**Background**

Makers of electric guitars, pedals and small amplifiers need an output socket for the ordinary quarter-inch plug. The product is an open-frame stereo jack: a panel socket without a case, with three separate circuits. A fitter solders its wires and mounts it from behind the panel. Players then plug in and out by hand for years, on stage and with damp hands. A poor contact silences the instrument.

We make metal contact parts. Our dies cut metal only, our lathe cannot knurl an end face, and assembly is bench work.

**Goals**

- Accept a 6.35 mm three-pole plug to IEC 60603-11, and hold it with a clear click. It should take at least 8 N to pull out, and never more than 20 N to push in or pull out.
- Last 10,000 plug cycles.
- Connect the plug's sleeve to a metal panel.
- Offer three solder points for wires up to 1.5 mm across.
- Sell as a middle-priced part: cost matters, but less than a sure contact.

**Constraints**

- Volume: 100,000 a year.
- Panel: 1 to 4 mm thick, hole 9.6 to 10 mm, with the stock 3/8-32 UNEF nut and washer used on potentiometers.
- Room behind the panel: 24 mm across and 25 mm deep, with a plug in.
- Plug, measured from its shoulder: about 31 mm long; sleeve contact ahead of 16.5 mm; ring contact between 17 and 21 mm; a groove 4.8 mm across at 24.5 mm. The tip is 6 mm across at its widest.
- Metal of different circuits stays at least 0.4 mm apart.
- Loads: 1 N m on the nut, and a 100 N push on the seated plug.

# The design

### What the plug and the panel ask

I measure everything from the front face, where the plug's shoulder seats. The plug sets three contact places: sleeve ahead of 16.5 mm, ring at 17 to 21 mm, tip groove at 24.5 mm. Its end lies 31 mm back.

The load cases are:

- The 6 mm tip forces the tip contacts apart on every cycle. This governs the springs.
- The nut's 1 N m pulls on the barrel with about 1/(0.2 × 0.0095) = 525 N.
- If the fitter holds the jack by a solder lug, part of that torque passes through the contacts.
- The 100 N push lands on the front face and goes through the nut to the panel.

### Three circuits on one threaded bushing

A bushing guides the plug and carries the thread. Behind its flange I stack three flat contact plates, parted by three insulating wafers. Each plate is one piece of strip, with its disc, spring and solder lug together, so no joint lies between plug and wire.

The order from the front is tip, ring, sleeve. The sleeve plate comes last, where it touches the bushing directly and so grounds a metal panel.

| Choice | Alternative | Why it loses |
|---|---|---|
| Two opposed tip arms | One arm | Half the grip. Doubling its stiffness takes strip 1.26 times as thick, which lifts the stress from about 440 to 554 MPa, against about 550 MPa for the bronze |
| Folded sleeve arm | Short upright arm | Even at the 16.5 mm limit it is only 5.2 mm long: 3EI/L³ × 0.2 mm = 16 N, against about 5 N |
| Stack held by a rolled rim | Screws through the stack | Each screw crosses all three circuits and needs its own insulating sleeve |
| Laminate wafers | Nylon wafers | Nylon relaxes under the clamp, and the stack would loosen |

### The click

The tip arms are 6 mm wide and 0.5 mm thick. They rise at 0 and 180 degrees, bow inward and end in V ridges. Each ridge has a scallop hollowed to 3.3 mm radius. That is wider than the plug tip's 3 mm, so the plug rides on the face and not on an edge.

The scallops stand 3.4 mm apart, 24.6 mm behind the front face. The tip spreads each arm by (6 − 3.4)/2 = 1.3 mm, and a centred groove leaves at least (4.8 − 3.4)/2 = 0.7 mm of preload. As a straight cantilever 15.15 mm long, an arm would push with 7.7 N at 1.3 mm. The root bend and the bow soften it to an estimated 5.6 N.

The plug has 0.1 mm of play in the 6.45 mm bore. Tilted over the bore's 11.35 mm straight length, it can sit about 0.16 mm off centre at the scallops, so one arm may open by 1.46 mm.

### Short springs over the rim

The ring arm stands at 270 degrees. It folds inward over the stack and ends in an upright pad. Its oval boss sits 17.4 mm back and 0.36 mm inside the plug's radius, for about 6 N.

The sleeve arm faces it at 90 degrees. It is a hairpin that rises and comes back toward the front, with two dimples 14.0 mm back. They give 0.2 mm, with about 5 N. The two forces nearly cancel, so the plug is not pushed hard to one side.

### Keeping the plates from turning or touching

Our lathe cannot cut teeth in the flange's rear face to hold the stack, so the collar behind it has a straight knurl, 7.6 mm over its crests. It is a press fit in the sleeve plate, with 0.05 mm of overlap a side.

The tip and ring plates must not touch the grounded collar. A nylon centring ring therefore fills their 8.9 mm holes and keeps them 0.65 mm from the knurl. Its six ribs key both plates and the middle wafer.

The collar's tail is rolled out to a 9.0 mm rim, which laps the sleeve plate by 0.75 mm. The tail's end, 6.93 mm in mean diameter, becomes the rim's 9.0 mm edge, a stretch of 30%. A 10 mm rim would need 44%, more than the roughly 35% I allow the bar. As the nylon relaxes, the clamp must pass to the tip and ring plates, but the rim reaches only 0.05 mm a side past their round holes. Whether the stack stays tight has to be worked out before release.

### Barrel length and bought hardware

A 4 mm panel, a 0.5 mm washer and a 2.4 mm nut take 6.9 mm. The barrel is 7.8 mm long, so the nut stays clear of the 0.5 mm nose chamfer. On a 1 mm panel the nut ends 6.3 mm back, and the thread runs to 6.5 mm. The nickel-plated brass washer and nut are stock items.

### Pieces and how they are made

At 100,000 a year, dies pay for the three plates.

| Piece | Material | Process | What it asks of the shape |
|---|---|---|---|
| Bushing | Brass C260, nickel plated | Turned and knurled from bar; rim rolled at assembly | Thread relief before the flange; a thin tail, 1.15 mm long with a 0.475 mm wall |
| Tip plate | Phosphor bronze, nickel plated | Progressive die; scallops coined in the press | One thickness; 1 mm inside radii at the tight bends |
| Ring and sleeve plates | Phosphor bronze 0.4 mm, nickel plated | Progressive die; bosses embossed flat, then arms folded from the end inward | Bosses 0.6 mm high, clear of edges and bends |
| Three wafers | Phenolic laminate 0.5 mm | Routed from sheet, since our dies cut metal only | Notch corners of 0.6 mm radius |
| Centring ring | PA6 | Injection moulded | A 0.65 mm wall between round ribs; chamfer at the rear for the plates to drop over |

### Assembly with the springs open

The finished ring and sleeve pads stand about 3.2 to 3.9 mm from the axis, right over the 4.5 mm radius of the rim. A riveting punch could not pass them, so the plates arrive with their arms open.

1. Stand the bushing thread down. Add the front wafer, and press on the centring ring.
2. Stack the tip plate, middle wafer, ring plate and rear wafer.
3. Press on the sleeve plate, with its tab in the rear wafer's notch.
4. Roll the rim from the rear.
5. Bow the tip arms in turn, then close the short arms on a gauge pin.
6. Check continuity, insulation and grip.
7. Add the washer and nut.

### Check against the brief

| Target | Verdict |
|---|---|
| Pull-out at least 8 N | Missed with an oiled plug: about 6 to 8 N estimated |
| At most 20 N in or out | To be tested; about 18 N estimated with a dry plug |
| 10,000 cycles | To be tested, also with damp plugs; the tip arms' fatigue at 440 to 500 MPa has to be worked out first |
| Sleeve joined to panel | Met, through plate, bushing and nut |
| Three solder points, 1.5 mm wire | Met: 2 mm holes |
| Middle price | Not costed; parts and bench time at 100,000 a year are still to be priced |
| 1 to 4 mm panel, 9.6 to 10 mm hole, 3/8-32 hardware | Met: 6.9 mm on a 7.8 mm barrel; 9.525 mm thread |
| Room 24 mm across, 25 mm deep | Met: 20.8 mm across; the jack reaches 20.0 mm behind the panel and the plug 23.2 mm |
| Sleeve contact ahead of 16.5 mm | Met: 14.0 mm |
| Ring contact at 17 to 21 mm | Boss middle at 17.4 mm, but its face reaches almost to the band's front edge; to be tested on plugs at their limits once the pad is moved back |
| Tip groove at 24.5 mm | Scallop crest at 24.6 mm; seating to be tested |
| Circuits 0.4 mm apart | Met within the jack: 0.5 mm. Missed with a plug in: the ring boss comes less than 0.4 mm from a plug sleeve that ends at 16.5 mm, so the ring pad must move back |
| 100 N push | Met: 100 N over the 19 mm² front face, the smallest section between plug and nut, is 5 MPa; even soft C260 yields above 70 MPa |
| 1 N m on the nut | Barrel met: 525 N/24 mm² = 22 MPa in tension, against the same 70 MPa. Flange not shown: roughly 210 MPa in bending over a 10 mm hole, to be worked out against the bar's temper. Stack to be tested |

Before release, the ridges must be reshaped to hold an oiled plug with at least 8 N and still keep a dry one within 20 N. The model still has the ridges as they were before this reshaping. Stiffer arms alone would take a dry plug to about 18 × 8/6 = 24 N.

These weak spots stay open:

- The ribs alone hold an estimated 0.5 N m at the tip plate and 0.3 N m at the ring plate. Clamp friction must do the rest if a fitter holds the jack by a lug; it has to be worked out, and the ribs enlarged if it falls short.
- A tip arm reaches an estimated 440 MPa, and 500 MPa with a dry plug off centre. The small corner beside the tip lug may peak above the 550 MPa limit, so its 0.25 mm radius must grow.
- The ridge's bend lies 0.6 mm behind the scallop's crest, so the plug bears on its tip's flank more than in the groove. The reshaping must cure this too.
- A stack 0.2 mm off its thickness moves the rim's stretch to between 25 and 36%, past the 35% I allow, so the stack must be held closer. First pieces need checking for splits.
- In a 10 mm hole, a panel thinner than the 1.3 mm relief can sit 0.75 mm off centre, and tightening the nut does not centre it. The relief must become narrower than 1 mm.

design.py (build123d, millimetres) builds the pieces and their assembly, and ends with product, the parts list, where each made piece names the folder of its shop programs. Its other words: bodies: what moves as one, the first standing still; joins: how the copies of a body hold; joints: a tree, each at 0 in the pose drawn; lifted: off the floor for this move; stops: copies that meet at the end of a range; followers: pushed along until they touch; order: each copy with the way it comes from, and how far; show: about six seconds of the product at work; comes_out: pulls right out; part_of: the larger machine; limbs: a latch, tab or flap that bends as part of its piece; yearly: how many are made in a year; spec: the ratings, loads, sizes and flows of such a product.

FILE: design.py
"""Open-frame 6.35 mm stereo jack. Pieces are built about z, from the plug's entry to the rear."""
from collections import namedtuple
from itertools import accumulate
from math import radians, tan

from build123d import *


# Bushing
THREAD_D, PITCH = 9.525, 25.4 / 32  # 3/8-32 UNEF
BORE = 6.45  # takes the 6.35 plug of IEC 60603-11
BARREL, NOSE_CHAMFER, MOUTH_CHAMFER = 7.8, 0.5, 0.25
RELIEF_D, RELIEF_W = 8.5, 1.3  # thread relief
FLANGE_D, FLANGE_T = 12.7, 0.9
SERRATIONS, SERRATION_DEPTH, SERRATION_W = 60, 0.12, 0.2
COLLAR_D, TAIL_L, TAIL_CHAMFER = 7.4, 1.15, 0.15  # collar, and its tail before rolling
KNURL_D, KNURL_TEETH, KNURL_SEAT = 7.6, 48, 7.5  # straight knurl that bites into sleeve plate and centring ring
RIM_D, RIM_T, RIM_R = 9.0, 0.4, 0.3  # the tail as rolled over; it covers the plates' round holes, and a wider one would split

# Stack: wafers, tip plate, and the thinner ring and sleeve plates, whose arms are short
WAFER_T, TIP_T, SHORT_T = 0.5, 0.5, 0.4
LAYERS = [WAFER_T, TIP_T, WAFER_T, SHORT_T, WAFER_T, SHORT_T]
Z_FRONT, Z_TIP, Z_MIDDLE, Z_RING, Z_REAR, Z_SLEEVE, Z_RIM = accumulate(LAYERS, initial=BARREL + FLANGE_T)
FRONT_WAFER_D, WAFER_D, DISC_D = 17.6, 17.2, 12.7
CENTRING_D, CENTRING_CHAMFER = 8.8, 0.1
RIBS, RIB_D, RIB_ROOT_R = 6, 1.2, 0.3  # on the centring ring; they key the tip plate, middle wafer and ring plate
HOLE_PLAY, NOTCH_PLAY, NOTCH_R, CORNER_R = 0.1, 0.4, 0.6, 0.25  # the plays, and the notches' corners

# A strip leaves its disc at a heading, then runs by legs: (flat length, bend angle, inside radius)
Strip = namedtuple("Strip", "heading width t legs")
TIP_W, ARM_W, LUG_W, NECK_W, KEY_W = 6.0, 6.2, 4.75, 3.0, 3.0
LUG_AT, BEND_R = 8.6, 1.0
DOME_R, DOME_H, CRADLE_R = 1.3, 0.6, 3.3  # embossed contacts; the hollow ones are a little wider than the plug
# The arms' first bends until the rim is rolled; then the tip arms are bowed in turn, and the short ones closed on a gauge pin
TIP_OPEN, SHORT_OPEN = (90, -4), (35,)

# Tip arms: root, bow and step, then the V ridge that drops into the plug's groove
TIP_BOW = [(7.0, 90, BEND_R), (1.0, 45, 12), (1.7, -39, BEND_R)]
RIDGE = [(0.5, 42, BEND_R), (1.0, -100, BEND_R)]
TIP_ARMS = [Strip(heading, TIP_W, TIP_T, TIP_BOW + RIDGE) for heading in (0, 180)]
FLARE_L, FLARE_R = 2.3, 1.8
# The scallop coined in each ridge is a saddle: crowned along the plug, and hollow across it
SCALLOP_GAP, SCALLOP_AT, SCALLOP_CROWN = 3.4, 24.6, 4.5

# Ring arm: folded in over the stack, then up to a pad with an oval boss whose saddle cradles the plug
RING_ARM = Strip(270, ARM_W, SHORT_T, [(7.2, 90, BEND_R), (0.6, 69, BEND_R), (3.6, -69, BEND_R)])
RING_PAD_L, RING_PAD_R = 3.4, 1.5
BOSS_AT, BOSS_L, SADDLE_DEPTH, SADDLE_BLEND = 1.7, 2.0, 0.12, 0.8  # BOSS_L: between the centres of its round ends

# Sleeve arm: a hairpin that comes back to a pad with two dimples; the pad's end leans away from the plug
HAIRPIN = [(5.35, 81, BEND_R), (0.5, 72, BEND_R)]  # crest of the fold
SLEEVE_ARM = Strip(90, ARM_W, SHORT_T, [(6.4, 94, BEND_R), *HAIRPIN, (2.3, 27, BEND_R)])
SLEEVE_PAD_L, SLEEVE_PAD_R = 3.2, 1.0
DIMPLE_AT, DIMPLE_PITCH = 1.6, 2.8

# Solder lugs, and the tab that keys the sleeve plate to the rear wafer
TIP_LUG = Strip(135, LUG_W, TIP_T, [(LUG_AT, 90, BEND_R)])
RING_LUG = Strip(45, LUG_W, SHORT_T, [(LUG_AT, 90, BEND_R)])
SLEEVE_LUG = Strip(225, NECK_W, SHORT_T, [(8.2, 90, BEND_R)])
LUG_TOP, LUG_HOLE_AT, LUG_SHOULDER, LUG_HOLE, LUG_CORNER = 20.7, 17.0, 14.4, 2.0, (1.3, 0.9)
KEY, KEY_L = Strip(315, KEY_W, SHORT_T, [(7.0, -25, BEND_R)]), 0.8

# Panel hardware: the stock washer and nut of jacks and potentiometers
WASHER_D, WASHER_HOLE, WASHER_T = 16.0, 9.8, 0.5
NUT_AF, NUT_T, NUT_FACE_D, NUT_CORNER_D, NUT_CHAMFER = 12.7, 2.4, 12.3, 14.4, 30
NUT_DROP = (NUT_CORNER_D - NUT_FACE_D) / 2 * tan(radians(NUT_CHAMFER))
NUT_AT, NUT_TURN = 4.4, 11

TILT, ROLL, LIFT = 27.2, 12.5, 4.0
FROM_ROOT = (Align.MIN, Align.CENTER)


def frames(strip):
    """The strip's middle plane at the start and at the end of each bend; x runs along the strip."""
    here, found = Location((0, 0, strip.t / 2), (0, 0, strip.heading)), []
    for flat, angle, radius in strip.legs:
        centre = (radius + strip.t / 2) * (1 if angle > 0 else -1)
        start = here * Pos(flat, 0, 0)
        here = start * Pos(0, 0, centre) * Rot(0, -angle, 0) * Pos(0, 0, -centre)
        found += [Plane(start), Plane(here)]
    return found


def opened(arm, angles=SHORT_OPEN):
    """An arm as it leaves the die: its first bends are as long, but flatter."""
    legs = [(flat, new, (radius + arm.t / 2) * abs(angle / new) - arm.t / 2) for (flat, angle, radius), new in zip(arm.legs, angles)]
    return arm._replace(legs=legs + arm.legs[len(legs):])


def middle_line(planes):
    """The arcs and straights through a strip's frames."""
    with BuildLine(mode=Mode.PRIVATE) as line:
        for k, (a, b) in enumerate(zip(planes, planes[1:])):
            if k % 2:
                Line(a.origin, b.origin)
            else:
                TangentArc(a.origin, b.origin, tangent=a.x_dir)
    return line.wire()


def bent_strip(strip, leaf):
    """A strip swept through its bends, and the flat leaf that ends it."""
    planes = frames(strip)
    with BuildPart() as part:
        with BuildSketch(Plane(planes[0].origin, planes[0].y_dir, planes[0].x_dir)):
            Rectangle(strip.width, strip.t)
        sweep(path=middle_line(planes))
        with BuildSketch(planes[-1]):
            add(leaf)
        extrude(amount=strip.t / 2, both=True)
    return part.part


def ribbed(play=0):
    """The centring ring's outline, or with play the hole that goes over it."""
    with BuildSketch() as sketch:
        Circle((CENTRING_D + play) / 2)
        with PolarLocations(CENTRING_D / 2, RIBS):
            Circle((RIB_D + play) / 2)
        roots = [v for v in sketch.vertices() if abs(Vector(v).length - (CENTRING_D + play) / 2) < 0.01]
        fillet(roots, RIB_ROOT_R - play / 2)
    return sketch.sketch


def disc(strips, hole):
    """A contact plate's flat middle: the disc and the roots of its strips."""
    with BuildSketch() as sketch:
        Circle(DISC_D / 2)
        for strip in strips:
            Rectangle(strip.legs[0][0], strip.width, rotation=strip.heading, align=FROM_ROOT)
        ends = [frames(strip)[0] for strip in strips]
        inside_corners = [v for v in sketch.vertices() if all(abs(end.to_local_coords(Vector(v)).X) > 0.01 for end in ends)]
        fillet(inside_corners, CORNER_R)
        add(hole, mode=Mode.SUBTRACT)
    return sketch.sketch


def pad(length, radius, width=ARM_W):
    """A leaf with round corners."""
    with BuildSketch() as sketch:
        Rectangle(length, width, align=FROM_ROOT)
        fillet(sketch.vertices().group_by(Axis.X)[-1], radius)
    return sketch.sketch


def lug(strip, level):
    """A solder lug with cut corners; all three end at one height, whatever their plate's level."""
    foot = level + frames(strip)[-1].origin.Z
    top, shoulder, (long, wide) = LUG_TOP - foot, LUG_SHOULDER - foot, LUG_CORNER
    side = [(shoulder, LUG_W / 2), (top - long, LUG_W / 2), (top, LUG_W / 2 - wide)]
    with BuildSketch() as sketch:
        Polygon(*[(x, -y) for x, y in side], *side[::-1], align=None)
        Rectangle(shoulder, strip.width, align=FROM_ROOT)
        fillet(sketch.vertices().filter_by_position(Axis.X, strip.t, top + strip.t), CORNER_R)
        with Locations((LUG_HOLE_AT - foot, 0)):
            Circle(LUG_HOLE / 2, mode=Mode.SUBTRACT)
    return sketch.sketch


def dome(length=0):
    """A round emboss; with a length, an oval one across the pad, with a saddle in its middle."""
    with BuildPart() as part:
        with BuildSketch(Plane.XY.offset(DOME_H - DOME_R)):
            if length:
                SlotOverall(length + 2 * DOME_R, 2 * DOME_R, rotation=90)
            else:
                Circle(DOME_R)
            split(bisect_by=Plane.YZ)
        revolve(axis=Axis((0, 0, DOME_H - DOME_R), (0, 1, 0)))
        split(bisect_by=Plane.XY)
        if length:
            with Locations((0, 0, DOME_H - SADDLE_DEPTH + CRADLE_R)):
                Cylinder(CRADLE_R, 2 * DOME_R, rotation=(0, 90, 0), mode=Mode.SUBTRACT)
            fillet(part.edges(Select.LAST), SADDLE_BLEND)
    return part.part


def wafer(diameter, hole, keyed_on=()):
    """An insulating disc, with a notch for each strip that passes it."""
    with BuildPart() as part:
        with BuildSketch():
            Circle(diameter / 2)
            for strip in keyed_on:
                with PolarLocations(strip.legs[0][0] - NOTCH_PLAY / 2, 1, strip.heading):
                    RectangleRounded(diameter / 2, strip.width + NOTCH_PLAY, NOTCH_R, align=FROM_ROOT, mode=Mode.SUBTRACT)
            add(hole, mode=Mode.SUBTRACT)
        extrude(amount=WAFER_T)
    return part.part


WAFER_HOLE, PLATE_HOLE, SLEEVE_HOLE = Circle((KNURL_D + HOLE_PLAY) / 2), ribbed(HOLE_PLAY), Circle(KNURL_SEAT / 2)


def make_bushing(rolled=True):
    bore, crest, relief, flange, collar, rim = (d / 2 for d in (BORE, THREAD_D, RELIEF_D, FLANGE_D, COLLAR_D, RIM_D))
    body = [(bore, MOUTH_CHAMFER), (bore + MOUTH_CHAMFER, 0), (crest - NOSE_CHAMFER, 0), (crest, NOSE_CHAMFER),
            (crest, BARREL - RELIEF_W), (relief, BARREL - RELIEF_W), (relief, BARREL),
            (flange, BARREL), (flange, Z_FRONT), (collar, Z_FRONT)]
    with BuildPart() as part:
        with BuildSketch(Plane.XZ) as half:
            if rolled:
                Polygon(*body, (collar, Z_RIM), (rim, Z_RIM), (rim, Z_RIM + RIM_T), (bore, Z_RIM + RIM_T), align=None)
                fillet(half.vertices().group_by(Axis.Y)[-1], RIM_R)
            else:
                end = Z_RIM + TAIL_L
                Polygon(*body, (collar, end - TAIL_CHAMFER), (collar - TAIL_CHAMFER, end), (bore, end), align=None)
        revolve(axis=Axis.Z)
        with BuildSketch(Plane.XY.offset(Z_FRONT)):
            crests_and_roots = zip(PolarLocations(KNURL_D / 2, KNURL_TEETH), PolarLocations(collar, KNURL_TEETH, 180 / KNURL_TEETH))
            Polygon(*[place.position for pair in crests_and_roots for place in pair], align=None)
            Circle(bore, mode=Mode.SUBTRACT)
        extrude(amount=Z_RIM - Z_FRONT)
        # the lathe knurls no face, so the flange is serrated at its rear edge only and the collar's knurl locks the stack
        with BuildSketch(Plane.XY.offset(Z_FRONT)):
            with PolarLocations(flange, SERRATIONS):
                RegularPolygon(SERRATION_DEPTH, 4)
        extrude(amount=-SERRATION_W, mode=Mode.SUBTRACT)
    return part.part


def make_front_wafer():
    return wafer(FRONT_WAFER_D, WAFER_HOLE)


def make_middle_wafer():
    return wafer(WAFER_D, PLATE_HOLE, TIP_ARMS)


def make_rear_wafer():
    return wafer(WAFER_D, WAFER_HOLE, [*TIP_ARMS, RING_ARM, KEY])


def make_centring_ring():  # fills the holes of its three layers, and keeps the tip and ring plates off the grounded collar
    with BuildPart() as part:
        with BuildSketch():
            add(ribbed())
            Circle(KNURL_SEAT / 2, mode=Mode.SUBTRACT)
        extrude(amount=Z_REAR - Z_TIP)
        chamfer(part.faces().sort_by(Axis.Z)[-1].outer_wire().edges(), CENTRING_CHAMFER)
    return part.part


def tip_arm(arm, leaf):
    """The arm along x, with the scallop in its ridge."""
    ridge = frames(arm)[2 * len(TIP_BOW):]
    swing = ridge[-1].location * frames(TIP_ARMS[0])[-1].location.inverse()
    saddle, around = swing * Pos(SCALLOP_GAP / 2 - CRADLE_R, 0, SCALLOP_AT - Z_TIP), CRADLE_R + SCALLOP_CROWN
    across = Wire.make_polygon([ridge[-1].origin, ridge[-1].from_local_coords((FLARE_L / 2, 0, 0)), ridge[0].origin], close=False)
    with BuildPart() as back:
        extrude(Face(middle_line(ridge) + across), arm.width / 2 - arm.t, both=True)
        with Locations(saddle):
            Torus(around, SCALLOP_CROWN - arm.t, rotation=(0, 0, 180), mode=Mode.SUBTRACT)
    with BuildPart() as hollow:
        with Locations(saddle):
            Cylinder(around, SCALLOP_CROWN, rotation=(0, 0, 180))
            Torus(around, SCALLOP_CROWN, rotation=(0, 0, 180), mode=Mode.SUBTRACT)
    with BuildPart() as part:
        add(bent_strip(arm, leaf))
        add(back.part)
        add(hollow.part, mode=Mode.SUBTRACT)
        for face, radius in zip(part.faces().filter_by(GeomType.TORUS).sort_by(SortBy.AREA), (BEND_R - arm.t, BEND_R)):
            fillet(face.edges(), radius)
    return part.part


def make_tip_plate(closed=True):
    arm = tip_arm(TIP_ARMS[0] if closed else opened(TIP_ARMS[0], TIP_OPEN), pad(FLARE_L, FLARE_R, TIP_W))
    with BuildPart() as part:
        extrude(disc([*TIP_ARMS, TIP_LUG], PLATE_HOLE), TIP_T)
        with PolarLocations(0, len(TIP_ARMS)):
            add(arm)
        add(bent_strip(TIP_LUG, lug(TIP_LUG, Z_TIP)))
    return part.part


def make_ring_plate(closed=True):
    arm, boss = RING_ARM if closed else opened(RING_ARM), dome(BOSS_L)
    with BuildPart() as part:
        extrude(disc([arm, RING_LUG], PLATE_HOLE), SHORT_T)
        add(bent_strip(arm, pad(RING_PAD_L, RING_PAD_R)))
        add(bent_strip(RING_LUG, lug(RING_LUG, Z_RING)))
        for side, mode in ((SHORT_T / 2, Mode.ADD), (-SHORT_T / 2, Mode.SUBTRACT)):
            with Locations(frames(arm)[-1].location * Pos(BOSS_AT, 0, side)):
                add(boss, mode=mode)
    return part.part


def make_sleeve_plate(closed=True):
    arm, dimple = SLEEVE_ARM if closed else opened(SLEEVE_ARM), dome()
    with BuildPart() as part:
        extrude(disc([arm, SLEEVE_LUG, KEY], SLEEVE_HOLE), SHORT_T)
        add(bent_strip(arm, pad(SLEEVE_PAD_L, SLEEVE_PAD_R)))
        add(bent_strip(SLEEVE_LUG, lug(SLEEVE_LUG, Z_SLEEVE)))
        add(bent_strip(KEY, pad(KEY_L, CORNER_R, KEY_W)))
        for side, mode in ((-SHORT_T / 2, Mode.ADD), (SHORT_T / 2, Mode.SUBTRACT)):
            with Locations(frames(arm)[-1].location * Pos(DIMPLE_AT, 0, side) * Rot(180, 0, 0)):
                with GridLocations(0, DIMPLE_PITCH, 1, 2):
                    add(dimple, mode=mode)
    return part.part


def make_washer():
    with BuildPart() as part:
        with BuildSketch():
            Circle(WASHER_D / 2)
            Circle(WASHER_HOLE / 2, mode=Mode.SUBTRACT)
        extrude(amount=WASHER_T)
    return part.part


def make_nut():
    hole, face, corner = THREAD_D / 2, NUT_FACE_D / 2, NUT_CORNER_D / 2
    with BuildPart() as part:
        with BuildSketch():
            RegularPolygon(NUT_AF / 2, 6, major_radius=False)
        extrude(amount=NUT_T)
        with BuildSketch(Plane.XZ):
            Polygon((hole, 0), (face, 0), (corner, NUT_DROP), (corner, NUT_T - NUT_DROP), (face, NUT_T), (hole, NUT_T), align=None)
        revolve(axis=Axis.Z, mode=Mode.INTERSECT)
    return part.part


POSE = Pos(0, 0, LIFT) * Rot(0, TILT - 90, 0) * Rot(0, 0, ROLL)

if __name__ == "__main__":
    assembly = Compound(children=[
        POSE * make_bushing(),  # Bushing-1
        POSE * Pos(0, 0, Z_FRONT) * make_front_wafer(),  # Front wafer-1
        POSE * Pos(0, 0, Z_TIP) * make_tip_plate(),  # Tip plate-1
        POSE * Pos(0, 0, Z_MIDDLE) * make_middle_wafer(),  # Middle wafer-1
        POSE * Pos(0, 0, Z_RING) * make_ring_plate(),  # Ring plate-1
        POSE * Pos(0, 0, Z_REAR) * make_rear_wafer(),  # Rear wafer-1
        POSE * Pos(0, 0, Z_SLEEVE) * make_sleeve_plate(),  # Sleeve plate-1
        POSE * Pos(0, 0, Z_TIP) * make_centring_ring(),  # Centring ring-1
        POSE * Pos(0, 0, NUT_AT + NUT_T) * make_washer(),  # Washer-1
        POSE * Pos(0, 0, NUT_AT) * Rot(0, 0, NUT_TURN) * make_nut(),  # Nut-1
    ])


def at(x, y, z):
    return list((POSE * Pos(x, y, z)).position)


def way(x, y, z):
    return list(Vector(at(x, y, z)) - POSE.position)


def piece(name, material, finish, **more):
    return {name: {"folder": name.lower().replace(" ", "_"), "material": material, "finish": finish, **more}}


def thread(male, length):
    return [{"male": male, "d": THREAD_D, "pitch": PITCH, "from": [0, 0, 0], "to": [0, 0, length]}]


def limb(name, plate, level, root, box, angle):
    """A contact arm that the plug bends outward."""
    return {"name": name, "of": plate, "box": box, "at": at(*(root.origin + (0, 0, level))), "axis": way(*root.y_dir), "range": sorted((0, angle))}


def plug(sleeve, ring, tip, seconds):
    """The four arms as a passing plug bends them, each as a share of its travel."""
    return {"move": {"sleeve arm": sleeve * SLEEVE_FLEX, "ring arm": ring * RING_FLEX,
                     "upper tip arm": tip * TIP_FLEX, "lower tip arm": tip * TIP_FLEX}, "seconds": seconds}


NICKEL, ORANGE = "nickel", "#e08a3c plastic"
REAR, FRONT = way(0, 0, 1), way(0, 0, -1)
TIP_FLEX, RING_FLEX, SLEEVE_FLEX = 5.4, 3.5, -2.5  # degrees under a plug; the sleeve pad hangs below its root
WASHER_PLAY = BARREL - NUT_AT - NUT_T - WASHER_T
product = {
    "name": "Open-frame 6.35 mm stereo jack",
    "yearly": 100000,
    "part_of": "electric guitar",
    "pieces": {
        **piece("Bushing", "brass C260", NICKEL, set=True, threads=thread(True, BARREL - RELIEF_W)),
        **piece("Front wafer", "phenolic laminate", ORANGE),
        **piece("Middle wafer", "phenolic laminate", ORANGE),
        **piece("Rear wafer", "phenolic laminate", ORANGE),
        **piece("Centring ring", "PA6", "white plastic"),
        **piece("Tip plate", "phosphor bronze", NICKEL, flexible=True, set=True),
        **piece("Ring plate", "phosphor bronze", NICKEL, flexible=True, set=True),
        **piece("Sleeve plate", "phosphor bronze", NICKEL, flexible=True, set=True),
        "Washer": {"bought": "flat panel washer 3/8 in, 16 x 0.5, nickel-plated brass", "material": "brass", "finish": NICKEL},
        "Nut": {"bought": "panel nut 3/8-32 UNEF, 1/2 in across flats, nickel-plated brass", "material": "brass", "finish": NICKEL,
                "threads": thread(False, NUT_T)},
    },
    "bodies": {"jack": [], "nut": ["Nut-1"], "washer": ["Washer-1"]},
    # The rolled rim squeezes all six layers against the flange; the knurl keeps them from turning
    "joins": [["Bushing-1", "Sleeve plate-1", "stake"], ["Bushing-1", "Sleeve plate-1", "press"], ["Bushing-1", "Centring ring-1", "press"]],
    "joints": [
        {"name": "nut", "type": "screw", "on": "jack", "moves": "nut", "at": at(0, 0, NUT_AT), "axis": FRONT, "pitch": PITCH,
         "range": [-360 * WASHER_PLAY / PITCH, 9 * 360], "comes_out": True, "lifted": True},
        # the washer is also free to turn, and to drop into the thread relief
        {"name": "washer", "type": "slide", "on": "jack", "moves": "washer", "at": at(0, 0, NUT_AT + NUT_T), "axis": FRONT,
         "range": [-WASHER_PLAY, BARREL], "comes_out": True, "lifted": True},
    ],
    "stops": [{"joint": "washer", "at": -WASHER_PLAY, "between": ["Washer-1", "Bushing-1"]}],
    "followers": [{"joint": "washer", "between": ["Washer-1", "Nut-1"], "toward": 1}],
    "limbs": [
        limb("upper tip arm", "Tip plate-1", Z_TIP, frames(TIP_ARMS[0])[1], [[0, -3.5, 1.6], [9, 3.5, 20]], TIP_FLEX),
        limb("lower tip arm", "Tip plate-1", Z_TIP, frames(TIP_ARMS[1])[1], [[-9, -3.5, 1.6], [0, 3.5, 20]], TIP_FLEX),
        limb("ring arm", "Ring plate-1", Z_RING, frames(RING_ARM)[1], [[-3.5, -9, 1.5], [3.5, 0, 10]], RING_FLEX),
        limb("sleeve arm", "Sleeve plate-1", Z_SLEEVE, frames(SLEEVE_ARM)[3], [[-3.5, 2, 1], [3.5, 6.2, 10]], SLEEVE_FLEX),
    ],
    # The layers are stacked on the bushing with their arms open; the rim is rolled from the rear, and then the arms are closed
    "order": [
        {"put": ["Bushing-1"]},
        *[{"put": [f"{name}-1"], "from": REAR, "travel": 20} for name in (
            "Front wafer", "Centring ring", "Tip plate", "Middle wafer", "Ring plate", "Rear wafer", "Sleeve plate")],
        *[{"put": [name], "from": FRONT, "travel": 14} for name in ("Washer-1", "Nut-1")],
    ],
    "show": [plug(1, 1, 0, 0.5), plug(1, 1, 1, 0.6), plug(1, 1, 0.6, 0.3), plug(1, 1, 0.6, 0.6), plug(1, 1, 1, 0.4), plug(0, 0, 0, 0.6),
             {"move": {"nut": 1620}, "seconds": 1.5}, {"move": {"nut": 0}, "seconds": 1.5}],
    "spec": {"grams": 9, "mates": [["Bushing-1", "3/8-32"]],
             "loads": [{"joint": "nut", "newton_metres": 1}, {"on": "Bushing-1", "newtons": 100, "way": REAR, "at": at(0, 0, 0)}]},
}
